**Magnetic tentacle catheter with a bronchial phantom**

**Who needs it, and why**
- Research teams rehearsing lung navigation with outside magnets.
- They need a soft catheter planned for one patient's left lung, and a hollow copy of those airways to steer it through.

**What it must do**
- Reach at least 75 mm beyond the insertion channel, in airways down to 4 mm bore.
- Follow a path that turns about 55° from the channel's line, 45° of it in the last 40 mm.
- The whole body follows the airway. The planned path clears the wall by 0.4 mm; light brushing is acceptable.
- Carry no tool.
- Hold together under a 2 N pull if it snags.

**What it works with**
- Magnet platform: up to 22 mT in any direction, uniform over the catheter, played back without feedback. Roll must therefore be known and held.
- Insertion channel: plumb, 3 mm bore, 6 mm outside, 110 mm long. The catheter must fit inside it before a run, and its base must stay at least 5 mm inside throughout.
- Feeder: 1 mm/s, through a push tube 2 mm across with a chamfered end and a stripe. The tube may be cut to suit.
- Phantom holder: printed for each phantom; it hangs the phantom mouth up.

**Phantom**
- True to the patient's scan data.
- The catheter must be visible through the wall.
- Slightly yielding, and under 20 g.

**Environment and standards**
- Dry bench, room temperature. Not for patients, so no medical approval.

**Volume and cost**
- 30 sets a year, each for a different path.
- Aim: £150 a set in materials and labour, including any tooling made for one patient only.

**Maker**
- A university laboratory with a lathe, mill, laser cutter, filament and resin printers, bench moulding and a pulse magnetizer. It buys in wire, tubing, extrusions, magnets and machined parts.

---

**What the last branch and the field allow**

Two limits set the catheter: a 4 mm bore at the end of the path, and 22 mT to hold the body in its curve. The path turns 45° in 40 mm, a radius of about 51 mm. The catheter hangs from a plumb channel, so its own weight pulls it straight and is the main load. There is no feedback, so the shape has to follow from the field alone.

**Steering the whole body**

Pull wires would need several lumens in a very thin rod, and friction would spoil a played-back path. A single magnet at the tip needs no wires, but it puts the same torque into every bend behind it. As worked out below, this path asks about 30 µN m near the base and 8 near the tip. A tip magnet strong enough for the base would curl the last bend into the wall. So magnets are spread along the body.

Sintered magnets have a remanence of about 1.2 T. At a 20 mm pitch, each would put about 0.9 mT on the next, while the planned field would then be only about 1.3 mT. They would steer one another. I take silicone of 30 Shore A with its own mass of 5 µm NdFeB powder. At about 107 mT remanence, neighbours hardly matter.

One continuous magnetic rod is simpler, but that compound has a modulus of about 1 MPa. Bending it 29° over 20 mm takes 20 µN m, nearly as much again as the third bend carries. Magnetic segments therefore alternate with much softer lengths.

**Four segments, 2 mm across**

A stiff segment cuts the corner of a curve. Each is 11 mm between dome centres and 13 mm overall, so it departs from the 51 mm radius by 13²/(8 × 51) = 0.41 mm. A 2 mm rod has 1 mm of room on each side in a 4 mm bore, which leaves 0.59 mm. A 2.5 mm rod takes another 0.25 mm from each side; the 0.5 mm that I estimate for the whole path would shrink to 0.25 mm, short of the 0.4 mm asked. Two magnets of twice the length, 26 mm, would depart by 24²/(8 × 51) = 1.4 mm between their dome centres. Even split between both walls, that leaves only 0.3 mm.

The soft lengths are 13 mm at the base and then three of 9 mm, between dome centres. With four segments and the tip's dome, the reach is 13 + 27 + 44 + 1 = 85 mm.

**Rubber as pivot and spring**

The soft lengths are solid red silicone of Shore 00-30, with a modulus of 69 kPa. A 9 mm length flexes over about 8 mm, so its stiffness is 0.069 × 0.785 / 8 = 0.0068 N mm/rad, or 6.8 µN m/rad. A 90° bend strains the skin by about 20%. Without a field, the rod springs straight.

The ends of the segments are domes of R 1. A dome offers 6.3 mm² of bond against 3.1 mm² for a flat end, and the last one is the blunt tip.

**Magnetization chosen for the path**

A segment of 38 mm³ has a moment of 3.3 mA m². From base to tip, the segments are magnetized 60, 40, 0 and -5° to the left of the tip's direction.

At full depth they point 0, 11, 40 and 56° left of the channel, so their moments point 60, 51, 40 and 51° left. The field is 15.0 mT at 59.5°. The segments then give about 0, 7, 16 and 7 µN m. Summed from the tip, the joints receive about 31, 31, 24 and 7 µN m from base to tip. Hanging weight and rubber ask about 30, 31, 24 and 8.

The 60° at the base matters. Magnetized along its axis, the first segment would receive 43 µN m just where the path is straight.

**A base that keeps its roll**

Soft rubber joined straight to a hard coupling would kink there. A collar of 30 Shore A silicone lies between them, 2.5 mm across and tapering to 2 mm. It is cast round a 1.5 × 4 mm spigot on the sleeve.

The sleeve is silicone of 70 Shore A. Its 2.8 mm land runs in the 3 mm channel with 0.1 mm on each side. Its 1.7 mm socket stretches 18% over the push tube. A key 0.5 mm high drops into a notch in the tube and holds against pull and roll. The stretched shank is 2.7 mm across, so the channel lets the key lift by only 0.3 mm. A flat on the land, on the key's side, sets the sleeve square to the segments' pins in the rod's mould.

**One straight mould for every patient**

A rod moulded to the planned curve would need a new mould for each path, and would press on the straight channel. The cost aim settles it: all rods are moulded straight in the same moulds, and only the magnetization changes, with the four small trays that set its angles. Thirty sets a year suit bench moulding in printed moulds.

Each segment is injected round two 0.33 mm pins, 5 mm apart. The same holes index it in the magnetizing tray and in the rod's mould. The front pin stands 0.4 mm to the left, so a reversed segment would stand off the axis of its seat and cannot go in. One shot then fills all four soft lengths and cures onto the domes.

**The airway tree**

The phantom is printed in flexible translucent resin. Moulding it would need a core that breaks out of 19 side branches. The wall is 1 mm, less at the flats on which it rests, for an estimated 12.5 g; 2 mm would more than double that and exceed 20 g.

Ridges inside the forks are rounded to R 0.5, because the tip slides past them. A 20 mm cuff round the mouth has a square shoulder on which the phantom hangs in its holder. Printed mouth down, the open bores drain.

**Bought materials, assembly and use**

We buy silicones, magnetic powder, resin and pin wire. The catheter has no cable, hose or sensor; its power comes through the field.

1. Mould the sleeve and cast the collar on it.
2. Mould the segments, and magnetize each in its numbered tray.
3. Lay sleeve and collar in the rod's mould, flat down, pin the segments into their seats one at a time, and inject the soft lengths.
4. Hang the rod in two proof fields, to find a segment that is unmagnetized, reversed or misplaced.
5. Trim: hang the rod in the last field of the path, and scale the sideways part of all the path's fields until the tip stands 28.7 mm to the left of plumb.

The sleeve is bonded to the push tube with silicone adhesive. A damaged rod is replaced, not repaired.

**Check against the brief**

- **Reach, 75 mm:** met, 85 mm.
- **Fit in the channel:** met. The catheter is 105 mm long against 110, and 2.8 mm across at most against 3.
- **Base 5 mm inside:** met. The sleeve is still 7 mm inside at full stroke.
- **Path and 0.4 mm clearance:** to be tested. I estimate 0.5 mm for an exact rod. A phantom shifted by 0.5 mm leaves about 0.05 mm, and several errors together may let the rod brush the wall.
- **Field, 22 mT:** to be tested. The plan peaks at 15.1 mT, and at an estimated 17.4 mT after the largest trim.
- **Roll:** to be tested. Key and flat set it.
- **2 N pull:** to be tested. The soft section should tear at about 4 N, and will stretch far before that.
- **Phantom under 20 g:** to be tested; estimated at 12.5 g.
- **No tool:** met. The rod is solid and ends in a plain dome.
- **Phantom true to the scan:** to be tested on the finished print.
- **Visibility and yield of the wall:** to be tested. Translucent, flexible resin serves both.
- **Thirty sets a year:** not shown yet. That leaves 365 / 30 = 12 days a set; moulding, curing and the printing of phantom and trays have to be timed against it. The moulds are reusable.
- **£150 a set:** not costed. Materials, labour and the patient's four trays must be added up before release. The common straight mould, the single soft shot and the absence of wires serve it.

The weakest place on the path is the ridge where the lateral branch leaves, since a rod that is slightly off can take the wrong way there. The trim may not be skipped. There is no core thread, which keeps the rod soft but leaves it far below the 15 N asked of a clinical catheter.

design.py (build123d, millimetres) builds the pieces and their assembly, and ends with product, the parts list, where each made piece names the folder of its shop programs. Its other words: bodies: what moves as one, the first standing still; joins: how the copies of a body hold; joints: a tree, each at 0 in the pose drawn; loose: taken away before the rest moves; order: each copy with the way it comes from, and how far; show: about six seconds of the product at work; part_of: the larger machine; in_place: wound, tied or threaded where it sits; yearly: how many are made in a year; spec: the ratings, loads, sizes and flows of such a product; turn: leaves its place by turning; tools: tool points with their payload.

FILE: design.py
import math
from itertools import accumulate

from build123d import *


# Tentacle: four magnetic segments, each on a soft length that is its pivot and its return spring. It is moulded straight, in one shot.
ROD_D = 2
SEGMENT_L = 11  # between its two domes
JOINT_L = 9
BASE_JOINT_L = 13  # the free length between the collar and the first segment
DOME_R = ROD_D / 2  # the last dome is the tip; the soft lengths cure round the others, on twice the rod's section
PIN_D = 0.33  # left by the guide pins that index a segment in both moulds and in the magnetizing tray
PIN_PITCH = 5
PIN_OFFSET = 0.4  # the front pin stands to the left, so a segment goes on its pins one way only
MAGNETIZATION = (60, 40, 0, -5)  # for the planned path: segments 1 to 4, degrees to the left of the tip's direction, about the pins
BEND_RANGE = 90  # each way from straight, at 20% strain; there is no stop
TWIST_RANGE = 180  # a segment may roll right over to face the field, at 40% shear

# Base: a pale collar joins the rod to the grey sleeve, which couples it to the feeder
COLLAR_D = 2.5
COLLAR_L = 7
TAPER_L = 2  # the collar runs out to the rod's diameter
SLEEVE_L = 13
SLEEVE_D = 2.8  # slides in the 3 mm bore of the insertion channel
SHANK_D = 2.5  # 2.7 when it is stretched over the push tube
SHANK_L = 6
SHOULDER_L = 1
NOSE_L = 1.5
LIP_D = 2.2  # the rear end tapers to a lip that hugs the push tube, and leads the sleeve into the channel at loading
LIP_L = 1
FLAT_DEPTH = 0.25  # the index, on the underside: the rod's mould sets it square to the pins, and in use it faces the holder's back
SPIGOT_D = 1.5  # the collar is cast round it
SPIGOT_L = 4
PUSH_TUBE_D = 2  # the feeder's tube; its end is chamfered, and notched for the key on the side of its stripe
SOCKET_D = PUSH_TUBE_D - 0.3  # stretched over the tube, with silicone adhesive in the notch and round the lip
SOCKET_MOUTH_D = PUSH_TUBE_D - 0.1
LEAD_IN = 0.4
KEY_H = 0.5  # above the flat, it drops into the tube's notch and holds against pull and roll; the channel leaves it only 0.3 to lift
KEY_L = 1
KEY_END = 4  # from the lip to its square front face
KEY_RAMP = 30  # the tube slides in over it

BENDS = (34, 25, -24, -11)  # to the left, from the base to the tip
FIRST_SEGMENT_AT = (33, 16, ROD_D / 2)
FIRST_SEGMENT_HEADING = -71.5
TAIL_RISE = 2

# In use the platform's holder carries the phantom, mouth up, and the insertion channel, plumb. It is a PLA fixture, printed with each phantom, with seats for
# the cuff, the lower lobe and the target's branch, and two eyes for the channel, which reaches down the main bronchus like a bronchoscope.
CHANNEL_D = 6  # its bore of 3 takes the whole catheter, and is countersunk to 4.5 at the end
CHANNEL_END = (-2, 22, 15)  # in the phantom, just above the first fork
CHANNEL_HEADING, CHANNEL_RISE = -79.5, 1.5  # its line through the phantom, whose wall is 0.5 away at the nearest
CHANNEL_ROLL = 4  # of the holder's back, and so of the sleeve's flat, about that line
STROKE = BASE_JOINT_L + 3 * JOINT_L + 4 * SEGMENT_L + DOME_R  # from the tip to the collar at the channel's end: the sleeve always stays 7 or more inside
CLEAR_DEPTH = -110  # the tip is well clear of the mouth

# Phantom of the left bronchial tree, as it lies on its mouth and two of its ends
WALL = 1
RIM_R = 0.4
RIDGE_R = 0.5  # the ridge inside each fork, which the tip slides past
SECTION_STEP = 3
RING_PITCH = 5  # cartilage rings of the main bronchus
RING_HEIGHT = 0.12
RING_COUNT = 9
CUFF_D = 20  # a thicker band round the mouth: it sits in the holder's seat, and the phantom hangs on its square shoulder
CUFF_L = 6
KNOB_D = 3.5  # closed stumps of small airways, on the upright branch and on the lateral basal one
KNOBS = [(-27.5, 16.5, 39.5), (27.5, -54.5, 17)]
KNOB_BLEND = 1
MOUTH_AT, MOUTH_SLANT = (-8, 69, 9), 20  # the mouth is cut off on a slant, seen from above
# An airway is its centre line and outside diameter, as rows (x, y, z, d) from the mouth, or from its root in its parent, outward.
TRUNK = [(-8, 68, 9, 19.5), (-6.5, 57.5, 11, 18), (-4.5, 47.5, 12, 16.5), (-3.5, 36.5, 12.5, 15.5), (-4.5, 26.5, 13.5, 15),  # main bronchus
         (-4.5, 17.5, 15.5, 14.5), (-1, 7, 17.5, 13.5), (2.5, -3, 18.5, 12), (5, -12, 18, 11), (9, -21, 17.5, 9.5),  # lower lobe
         (14.5, -29.5, 16, 8), (22.5, -35.5, 16, 7.5), (30, -40.5, 17.5, 6.5), (39, -45, 17.5, 6), (50, -48, 17.5, 5)]  # posterior basal
BRANCHES = {  # name: (radius of the blend at its root, rows)
    "anterior basal": (3, [(4, -8, 18, 8.5), (6, -20, 16.5, 8.5), (6.5, -30.5, 14.5, 8.5), (5, -39.5, 13.5, 8), (3, -47.5, 14, 6), (2, -54, 14.5, 5)]),
    "anterior basal, upper fork": (1.5, [(6.5, -32, 14.5, 5.5), (3, -39.5, 19, 6.5), (0, -44.5, 23.5, 6)]),
    "anterior basal, lower fork": (2, [(6.5, -32, 14.5, 6), (5.5, -38.5, 9, 6.5), (5, -43.5, 4.5, 6.5), (4.5, -47, 2.5, 6)]),
    "superior": (3, [(-0.5, 5.5, 17.5, 9.5), (7, 3, 22.5, 9), (10.5, 3.5, 29, 7), (12, 6, 36.5, 6), (14, 7, 44, 4.5)]),
    "superior fork": (1, [(10, 3.5, 28, 4.5), (10.5, 7.5, 30.5, 5.5), (11, 12, 33.5, 5)]),
    "superior side branch": (1.5, [(8, 3, 24, 5.5), (13, -3, 27.5, 6), (17, -5.5, 29.5, 5), (20.5, -6, 30.5, 4.5)]),
    "basal stub": (1.5, [(10.5, -23.5, 17, 5.5), (12, -26, 20.5, 5.5), (13, -28, 24, 5)]),
    "lateral basal": (3, [(17, -32, 16, 6.5), (22.5, -41.5, 14.5, 7.5), (24.5, -50.5, 16, 6.5), (28, -61.5, 18.5, 5.5), (32.5, -73, 20.5, 6)]),
    "lateral basal stub": (1.5, [(23.5, -46, 15.5, 4.5), (23.5, -48, 18.5, 5), (23.5, -49, 22, 4.5)]),
    "posterior basal fork": (1.5, [(30, -40.5, 17.5, 4.5), (39, -46.5, 15, 5), (44, -52, 11.5, 4.5)]),
    "posterior basal stub": (1, [(32.5, -42, 17.5, 4.5), (33.5, -43, 20, 5), (34, -44, 23, 4.5)]),
    "upper lobe": (3, [(-4.5, 29.5, 13, 12), (-10.5, 17.5, 14.5, 14.5), (-17, 11.5, 18.5, 13), (-22.5, 12.5, 24, 10), (-25.5, 15, 31, 8.5),
                       (-26.5, 18.5, 38, 6.5), (-27, 20, 42.5, 6), (-27.5, 21, 47, 6.5), (-28.5, 22, 52, 6)]),
    "apical": (3, [(-23.5, 13, 25.5, 6.5), (-31.5, 15.5, 30, 7.5), (-38.5, 18.5, 31, 6.5), (-43.5, 22.5, 31, 6.5), (-47.5, 27, 29.5, 5.5)]),
    "apical stub": (2, [(-33, 16, 30.5, 4.5), (-35.5, 14.5, 33, 5.5), (-37.5, 12.5, 36, 5.5)]),
    "medial apical": (3, [(-24, 13.5, 26, 5.5), (-28, 20.5, 27.5, 6.5), (-33, 28.5, 27, 5), (-37, 37, 25, 5.5)]),
    "anterior": (2, [(-13.5, 13.5, 16, 10), (-19, 5, 16.5, 10), (-24.5, -0.5, 15.5, 9), (-31.5, -4.5, 13.5, 7.5), (-40, -6.5, 9.5, 6.5),
                     (-47.5, -7, 5.5, 6.5), (-54, -7.5, 2.5, 6)]),
    "lingula": (2, [(-21.5, 2.5, 16, 6), (-24.5, -7.5, 11.5, 7.5), (-27, -17, 8, 7), (-29, -21.5, 6.5, 7), (-31.5, -25.5, 6.5, 5.5), (-34.5, -32, 6, 5.5)]),
    "anterior stub": (1.5, [(-27.5, -2.5, 15, 5), (-30.5, -7, 17.5, 5.5), (-32, -11.5, 19.5, 5)]),
    "anterior fork": (1.5, [(-35, -5.5, 12, 4.5), (-41, -10.5, 9, 5), (-45.5, -15, 7, 4.5)]),
}


def pin_places():
    return Locations(((SEGMENT_L - PIN_PITCH) / 2, 0), ((SEGMENT_L + PIN_PITCH) / 2, PIN_OFFSET))


def segment_body():
    with BuildPart() as body:
        with BuildSketch():
            with Locations((SEGMENT_L / 2, 0)):
                SlotCenterToCenter(SEGMENT_L, 2 * DOME_R)
            split(bisect_by=Plane.ZX)
        revolve(axis=Axis.X)
    return body.part


def make_magnetic_segment():
    """A link, and the actuator of the joints behind it: silicone of 30 Shore A with its own mass of NdFeB powder."""
    with BuildPart() as segment:
        add(segment_body())
        with pin_places():
            Hole(PIN_D / 2)
    return segment.part


def soft_length(length):
    """A straight length of red silicone of Shore 00-30, cured round a dome at each end."""
    with BuildPart() as soft:
        with BuildSketch():
            Rectangle(length, ROD_D / 2, align=Align.MIN)
            with Locations((0, 0), (length, 0)):
                Circle(DOME_R, mode=Mode.SUBTRACT)
        revolve(axis=Axis.X)
    return soft.part


def make_base_joint():
    return soft_length(BASE_JOINT_L)


def make_middle_joint():
    return soft_length(JOINT_L)


def make_collar():
    """Pale silicone of 30 Shore A, cast round the sleeve's spigot: it keeps the soft rod from kinking at the hard sleeve."""
    with BuildPart() as collar:
        with BuildSketch():
            with BuildLine():
                Polyline((COLLAR_L + DOME_R, 0), (SPIGOT_L, 0), (SPIGOT_L, SPIGOT_D / 2), (0, SPIGOT_D / 2),
                         (0, COLLAR_D / 2), (COLLAR_L - TAPER_L, COLLAR_D / 2), (COLLAR_L, DOME_R))
                CenterArc((COLLAR_L, 0), DOME_R, 0, 90)
            make_face()
        revolve(axis=Axis.X)
    return collar.part


def socket(reach=0):
    """The room for the push tube, from the mouth to the floor on which it stops, less the key. With reach, it runs on so far behind the mouth."""
    behind = [(-reach, 0), (-reach, SOCKET_MOUTH_D / 2)] if reach else [(0, 0)]
    top, run = KEY_H - SOCKET_D / 2, 2 * KEY_H / math.tan(math.radians(KEY_RAMP))
    with BuildPart() as room:
        with BuildSketch():
            Polygon(*behind, (0, SOCKET_MOUTH_D / 2), (LEAD_IN, SOCKET_D / 2), (SHANK_L, SOCKET_D / 2), (SHANK_L, 0), align=None)
        revolve(axis=Axis.X)
        with BuildSketch(Plane.XZ):
            Polygon((KEY_END, top), (KEY_END - KEY_L, top), (KEY_END - KEY_L - run, top - 2 * KEY_H), (KEY_END, top - 2 * KEY_H), align=None)
        extrude(amount=SOCKET_D, both=True, mode=Mode.SUBTRACT)
    return room.part


def sleeve_body():
    land_from, land_to = SHANK_L + SHOULDER_L, SLEEVE_L - NOSE_L
    with BuildPart() as body:
        with BuildSketch():
            Polygon((0, 0), (SLEEVE_L + SPIGOT_L, 0), (SLEEVE_L + SPIGOT_L, SPIGOT_D / 2), (SLEEVE_L, SPIGOT_D / 2), (SLEEVE_L, COLLAR_D / 2),
                    (land_to, SLEEVE_D / 2), (land_from, SLEEVE_D / 2), (SHANK_L, SHANK_D / 2), (LIP_L, SHANK_D / 2), (0, LIP_D / 2), align=None)
        revolve(axis=Axis.X)
        with Locations((land_from, 0, FLAT_DEPTH - SLEEVE_D / 2)):
            Box(land_to - land_from, SLEEVE_D, SLEEVE_D, align=(Align.MIN, Align.CENTER, Align.MAX), mode=Mode.SUBTRACT)
    return body.part


def make_sleeve():
    """Grey silicone of 70 Shore A: a keyed socket for the push tube at the rear, a land with the index flat, and a spigot for the collar in front."""
    with BuildPart() as sleeve:
        add(sleeve_body())
        add(socket(), mode=Mode.SUBTRACT)
    return sleeve.part


def sections(rows, step=SECTION_STEP):
    """(plane, diameter) at even steps along an airway."""
    centre = Edge.make_spline([row[:3] for row in rows])
    run = [0, *accumulate(math.dist(a[:3], b[:3]) for a, b in zip(rows, rows[1:]))]
    size = Edge.make_spline([(s, row[3], 0) for s, row in zip(run, rows)], parameters=run)
    count, down, found = max(round(centre.length / step), 4), Vector(0, 0, -1), []
    for share in (k / count for k in range(count + 1)):
        way = centre % share
        down = (down - way * down.dot(way)).normalized()
        found.append((Plane(centre @ share, x_dir=down, z_dir=way), (size @ share).Y))
    return found


def skin(rows):
    return Solid.make_loft([Wire.make_circle(d / 2, plane) for plane, d in sections(rows)])


def ringed_skin(rows):
    """The trunk's skin has a section on each cartilage ring and one between them; the rings fade toward the mouth and the fork."""
    circles = []
    for k, (plane, d) in enumerate(sections(rows, RING_PITCH / 2)):
        fade = math.sin(math.pi * min(k / (2 * RING_COUNT), 1)) ** 3
        circles.append(Wire.make_circle(d / 2 + (-1) ** k * RING_HEIGHT * fade, plane))
    return Solid.make_loft(circles)


def cuff_shoulder():
    (mouth, _), (shoulder, _), *_ = sections(TRUNK, CUFF_L)
    return Plane(shoulder.origin, z_dir=shoulder.origin - mouth.origin)


def cuff():
    """A true cylinder round the mouth. With its shoulder and the flat on its underside, it is the phantom's datum."""
    with BuildPart() as band:
        with BuildSketch(cuff_shoulder()):
            Circle(CUFF_D / 2)
        extrude(amount=-2 * CUFF_L)
        split(bisect_by=sections(TRUNK)[0][0])
        fillet(band.faces().sort_by(Axis.Y)[-1].edges(), RIM_R)
    return band.part


def bore(rows):
    """The air's way, which runs out past the open ends."""
    circles = [(plane, d / 2 - WALL) for plane, d in sections(rows)]
    circles.append((circles[-1][0].offset(SECTION_STEP / 2), circles[-1][1]))
    if rows is TRUNK:
        circles.insert(0, (circles[0][0].offset(-SECTION_STEP), circles[0][1]))
    return Solid.make_loft([Wire.make_circle(radius, plane) for plane, radius in circles])


def make_phantom():
    """The hollow airway tree that the catheter is steered through; every end is open."""
    with BuildPart() as airways:
        add(bore(TRUNK))
        for _, rows in BRANCHES.values():
            parent, branch = airways.part, bore(rows)
            add(branch)
            fillet(new_edges(parent, branch, combined=airways.part), RIDGE_R)
    with BuildPart() as phantom:
        add(ringed_skin(TRUNK))
        for blend, rows in BRANCHES.values():
            parent, branch = phantom.part, skin(rows)
            add(branch)
            fillet(new_edges(parent, branch, combined=phantom.part), blend)
        fillet([edge for end in phantom.faces().filter_by(GeomType.PLANE) for edge in end.edges()], RIM_R)
        for knob in KNOBS:
            parent = phantom.part
            with Locations(knob):
                stump = Sphere(KNOB_D / 2, rotation=(0, 0, 90))
            fillet(new_edges(parent, stump, combined=phantom.part), KNOB_BLEND)
        add(cuff())
        add(airways.part, mode=Mode.SUBTRACT)
        split(bisect_by=Plane(MOUTH_AT, z_dir=Vector(0, -1, 0).rotate(Axis.Z, MOUTH_SLANT)))
        split(bisect_by=Plane.XY)
    return phantom.part


SOFT_LENGTHS = (BASE_JOINT_L, JOINT_L, JOINT_L, JOINT_L)
segment_at = [Location(FIRST_SEGMENT_AT, (0, 0, FIRST_SEGMENT_HEADING))]
joint_at = [segment_at[0] * Rot(0, 0, -BENDS[0] / 2) * Rot(0, TAIL_RISE / 2, 0) * Pos(-BASE_JOINT_L, 0, 0)]
for bend in BENDS[1:]:
    joint_at.append(segment_at[-1] * Pos(SEGMENT_L, 0, 0) * Rot(0, 0, bend / 2))
    segment_at.append(joint_at[-1] * Pos(JOINT_L, 0, 0) * Rot(0, 0, bend / 2))
root_at = Pos(joint_at[0].position) * Rot(0, 0, FIRST_SEGMENT_HEADING - BENDS[0]) * Rot(0, TAIL_RISE, 0)  # the middle of the collar's dome
collar_at = root_at * Pos(-COLLAR_L, 0, 0)
sleeve_at = collar_at * Pos(-SLEEVE_L, 0, 0)
# Where the root stands at the end of the stroke: x down the channel, y to the left, z along the pins and away from the holder's back
channel_at = Pos(CHANNEL_END) * Rot(0, 0, CHANNEL_HEADING) * Rot(0, -CHANNEL_RISE, 0) * Rot(CHANNEL_ROLL, 0, 0)

if __name__ == "__main__":
    segment, middle_joint = make_magnetic_segment(), make_middle_joint()
    assembly = Compound(children=[
        Location() * make_phantom(),  # Phantom-1
        sleeve_at * make_sleeve(),  # Sleeve-1
        collar_at * make_collar(),  # Collar-1
        joint_at[0] * make_base_joint(),  # Base joint-1
        *[place * middle_joint for place in joint_at[1:]],  # Middle joint
        *[place * segment for place in segment_at],  # Magnetic segment
    ])


def hand_lift():
    start, end, shift = Plane(root_at), Plane(channel_at), (channel_at * root_at.inverse()).position
    turn = (start.x_dir.cross(end.x_dir) + start.y_dir.cross(end.y_dir) + start.z_dir.cross(end.z_dir)) / 2
    axis, angle = turn.normalized(), math.asin(turn.length)
    feed = shift.dot(axis) / end.x_dir.dot(axis)
    chord = shift - end.x_dir * feed
    return (chord + axis.cross(chord) / math.tan(angle / 2)) / 2, axis, math.degrees(angle), feed


SWING_AT, SWING_AXIS, SWING, FEED_END = hand_lift()
FEED_BACK = FEED_END - STROKE + CLEAR_DEPTH
RED = "#b4123c plastic"
SOFT = ["Base joint-1", "Middle joint-1", "Middle joint-2", "Middle joint-3"]
SEGMENTS = [f"Magnetic segment-{k}" for k in range(1, 5)]

PIVOTS = [f"joint {k}{end}" for k in range(1, 5) for end in "ab"]
LINKS = ["base", *[f"{kind} {k}" for k in range(1, 5) for kind in ("soft length", "link")]]
LINK_AT = [root_at, *[place for pair in zip(joint_at, segment_at) for place in pair]]
BALL = Location(Plane((0, 0, 0), x_dir=(0, -1, 0), z_dir=(1, 0, 0)))  # a pivot's axes in its link: tilt up, lean to the right, turn
STRAIGHT = (0,) * len(PIVOTS)


def pivot_angles(lefts=STRAIGHT, ups=STRAIGHT, twists=STRAIGHT):
    """Each pivot's tilt, lean and turn from the way it lies. The arguments say how soft lengths and segments point, from the base to the tip, in degrees off the sleeve's line."""
    wanted = [Location(), *[Rot(0, 0, left) * Rot(0, -up, 0) * Rot(twist, 0, 0) for left, up, twist in zip(lefts, ups, twists)]]
    turns = [(LINK_AT[k + 1] * BALL).inverse() * LINK_AT[k] * wanted[k].inverse() * wanted[k + 1] * BALL for k in range(len(PIVOTS))]
    return [{way: round(angle, 2) for way, angle in zip(("tilt", "lean", "turn"), turn.orientation)} for turn in turns]


def pivot(k):
    """Half of a joint's range, about the straight rod."""
    halves = {"tilt": BEND_RANGE / 2, "lean": BEND_RANGE / 2, "turn": TWIST_RANGE / 2}
    return {"name": PIVOTS[k], "type": "ball", "on": LINKS[k], "moves": LINKS[k + 1], "flexes": SOFT[k // 2], "lifted": True,
            "after": {"insertion.slide": FEED_BACK, "insertion.turn": SWING},
            "at": LINK_AT[k + 1].position, "axis": Plane(LINK_AT[k + 1]).x_dir,
            "range": {way: [free - halves[way], free + halves[way]] for way, free in pivot_angles()[k].items()}}


def shape(seconds, depth, *pointing, steady=False):
    """One step of the field's sequence, with the tip fed so far past the channel's end, or on the table if depth is None."""
    move = {} if depth is None else {"insertion.slide": FEED_END - (STROKE - depth), "insertion.turn": SWING}
    move |= {f"{name}.{way}": angle for name, angles in zip(PIVOTS, pivot_angles(*pointing)) for way, angle in angles.items()}
    return {"move": move, "seconds": seconds, "steady": steady}


# The planned path through the lower lobe into the 4 mm bore of the posterior basal branch, as (depth, field, lefts, ups)
# The field is in mT: down the channel, to the left, and along the pins; it changes evenly from row to row. In each shape field, weight and rubber balance,
# with the soft lengths stretched by the rod's weight and curving freely. All are stable, twist by 5 degrees at most and keep 0.5 mm or more from the wall.
# From depth 60 on, the tip is led wide of the ridge at the lateral basal branch, on the target's side.
# Each rod is trimmed: it hangs in the last row's field, and the left part of all rows is scaled until the tip stands 28.7 mm to the left of plumb.
# A trimmed rod stays clear with any one of: moment 10% off, rubber 20%, a magnetization 5 degrees, its roll 20 degrees, the channel 0.5 degrees off plumb,
# the phantom shifted 0.5 mm. Several at once may let it brush the wall: the tip yields at 0.06 mN a mm, and its 4 mN of weight draw it on.
PATH = [(20, (0, 0, 0), STRAIGHT, STRAIGHT),
        (30, (2.1, 0.1, 0), (1, -2, -1, -1, 0, 1, 2, 3), STRAIGHT),
        (40, (3, 0.1, 0), (1, -2, -1, -1, 0, 0, 2, 3), STRAIGHT),
        (45, (3.5, 0.3, 0), (1, -2, 0, -3, 0, 1, 3, 5), STRAIGHT),
        (50, (3.6, 1.2, 0), (1, -3, -1, -2, 2, 6, 9, 13), STRAIGHT),
        (55, (4.1, 2, 0), (1, -3, -2, -2, 3, 10, 13, 19), STRAIGHT),
        (60, (4.9, 3.1, -0.3), (1, -4, -2, -2, 5, 14, 18, 25), (0, 0, 0, 0, 0, -1, -2, -2)),
        (65, (5.9, 4.6, -0.4), (0, -5, -2, 0, 7, 19, 23, 31), (0, 0, 0, 0, 0, -2, -2, -3)),
        (70, (7.1, 6.9, -0.6), (-1, -6, -1, 2, 11, 25, 29, 39), (0, 0, 0, 0, -1, -2, -2, -3)),
        (75, (9.5, 10.3, -0.5), (-1, -6, 0, 4, 14, 30, 35, 44), (0, 0, 0, 0, -1, -1, -2, -2)),
        (80, (9.1, 12, -0.4), (-1, -3, 2, 7, 18, 35, 39, 50), (0, 0, 0, 0, -1, -1, -1, -1)),
        (STROKE, (7.6, 12.9, -0.6), (0, 0, 4, 11, 21, 40, 43, 56), (0, 0, 0, -1, -1, -2, -1, -2))]
# Two proof fields, as (lefts, ups, twists): a rod with a segment unmagnetized, reversed or out of its place takes other shapes.
# In the first the tip stands about 14 mm off plumb, parallel to the flat. They only sort rods; the path's fields are not scaled from them.
PROOF_ALONG = ((-8, -26, -20, -21, -9, -1, 2, 4), STRAIGHT, STRAIGHT)  # 15 mT toward the tip
PROOF_ACROSS = (STRAIGHT, (3, 11, 15, 23, 34, 53, 62, 78), (41, 82, 85, 88, 88, 88, 88, 88))  # 10 mT along the pins
CURL = ((15, 31, 41, 52, 69, 87, 91, 94), (1, 2, 2, 1, 1, 0, 0, 0))
SHOW_SPEED = 40

product = {
    "name": "Magnetic tentacle catheter with bronchial phantom",
    "yearly": 30,  # made in a laboratory, one for each planned path
    "part_of": "magnetic navigation platform (two magnet arms, feeder, insertion channel, and the PLA holder that locates phantom and channel)",
    "pieces": {
        "Phantom": {"folder": "phantom", "material": "resin", "finish": "translucent white plastic"},  # a flexible resin
        "Sleeve": {"folder": "sleeve", "material": "silicone", "finish": "#3c465a plastic"},
        "Collar": {"folder": "collar", "material": "silicone", "finish": "#be5082 plastic"},
        "Base joint": {"folder": "base_joint", "material": "silicone", "finish": RED},
        "Middle joint": {"folder": "middle_joint", "material": "silicone", "finish": RED},
        "Magnetic segment": {"folder": "magnetic_segment", "material": "silicone", "finish": "#14101a plastic"},
    },
    "bodies": {"phantom": ["Phantom-1"], "base": ["Sleeve-1", "Collar-1"],
               **{link: [copy] for link, copy in zip(LINKS[1:], (copy for pair in zip(SOFT, SEGMENTS) for copy in pair))}},
    "joins": [["Collar-1", "Sleeve-1", "overmould"],
              *[[soft, behind, "overmould"] for soft, behind in zip(SOFT, ["Collar-1", *SEGMENTS])],
              *[[soft, segment, "overmould"] for soft, segment in zip(SOFT, SEGMENTS)]],
    "joints": [{"name": "insertion", "type": "turn-slide", "on": "phantom", "moves": "base", "loose": True,
                "axis": Plane(channel_at).x_dir, "at": SWING_AT, "about": SWING_AXIS, "range": {"slide": [FEED_BACK, FEED_END], "turn": [0, SWING]}},
               *[pivot(k) for k in reversed(range(len(PIVOTS)))]],  # from the tip to the base
    # Drive: the catheter has no motor, gear, brake, encoder, board, cable or supply. The platform's two magnets make one field, of 22 mT at most, for all joints.
    # A segment (107 mT remanence, 3.3 mA m2) gives up to 33 uN m in 10 mT. A joint feels the vector sum of those beyond it: 117, 93, 66 and 33 uN m when straight.
    # Against this act the rubber (69 kPa: 4.5, 6.8, 6.8 and 6.8 uN m/rad in bending, two thirds of that in twist) and the hanging weight (152, 79, 33 and 7 uN m/rad).
    # At the end of the path they ask 30, 31, 24 and 8 uN m. The path takes 15.1 mT at most before its trim, so a rod that is 30% weak can still be steered along it.
    # The field presses what is still in the channel on its bore with 0.4 mN at most, a tenth of the rod's weight, which draws it out.
    # The rod tears at about 4 N, so it is handled by its sleeve; key and grip hold that on the push tube with about 7 N.
    # Roll: the key sets flat and rod to a stripe along the push tube. That is turned to the holder's back, and the feeder's toothed wheel is closed on the tube.
    "tools": [{"on": SEGMENTS[-1], "at": (segment_at[-1] * Pos(SEGMENT_L + DOME_R, 0, 0)).position, "payload_kg": 0}],  # a round tip, with no tool
    "spec": {"grams": 13},  # an estimate: 0.5 for the catheter, the rest for the phantom
    "order": [{"put": ["Phantom-1"]},
              {"put": ["Sleeve-1"], "from": [0, 0, 1], "travel": 10},
              {"put": ["Collar-1"], "in_place": "poured"},  # sleeve and collar then go into the rod's mould as one, flat down on the flat of their seat
              {"put": SEGMENTS, "from": [0, 0, 1], "travel": 10},  # one at a time, each from its numbered tray onto the pins of its seat
              {"put": SOFT, "in_place": "poured"}],  # all four in one shot; the finished rod is hung in the two proof fields, and its path is trimmed
    "show": [shape(0.8, None, *CURL),
             shape(1, CLEAR_DEPTH),
             shape(0.6, CLEAR_DEPTH, *PROOF_ALONG),
             shape(0.7, CLEAR_DEPTH, *PROOF_ACROSS),
             shape(0.6, CLEAR_DEPTH),
             shape(1, PATH[0][0], steady=True),  # down the channel's line, through the main bronchus
             *[shape((depth - last) / SHOW_SPEED, depth, lefts, ups, steady=True) for (last, *_), (depth, _, lefts, ups) in zip(PATH, PATH[1:])],
             shape(0.5, STROKE, *PATH[-1][2:])],
}
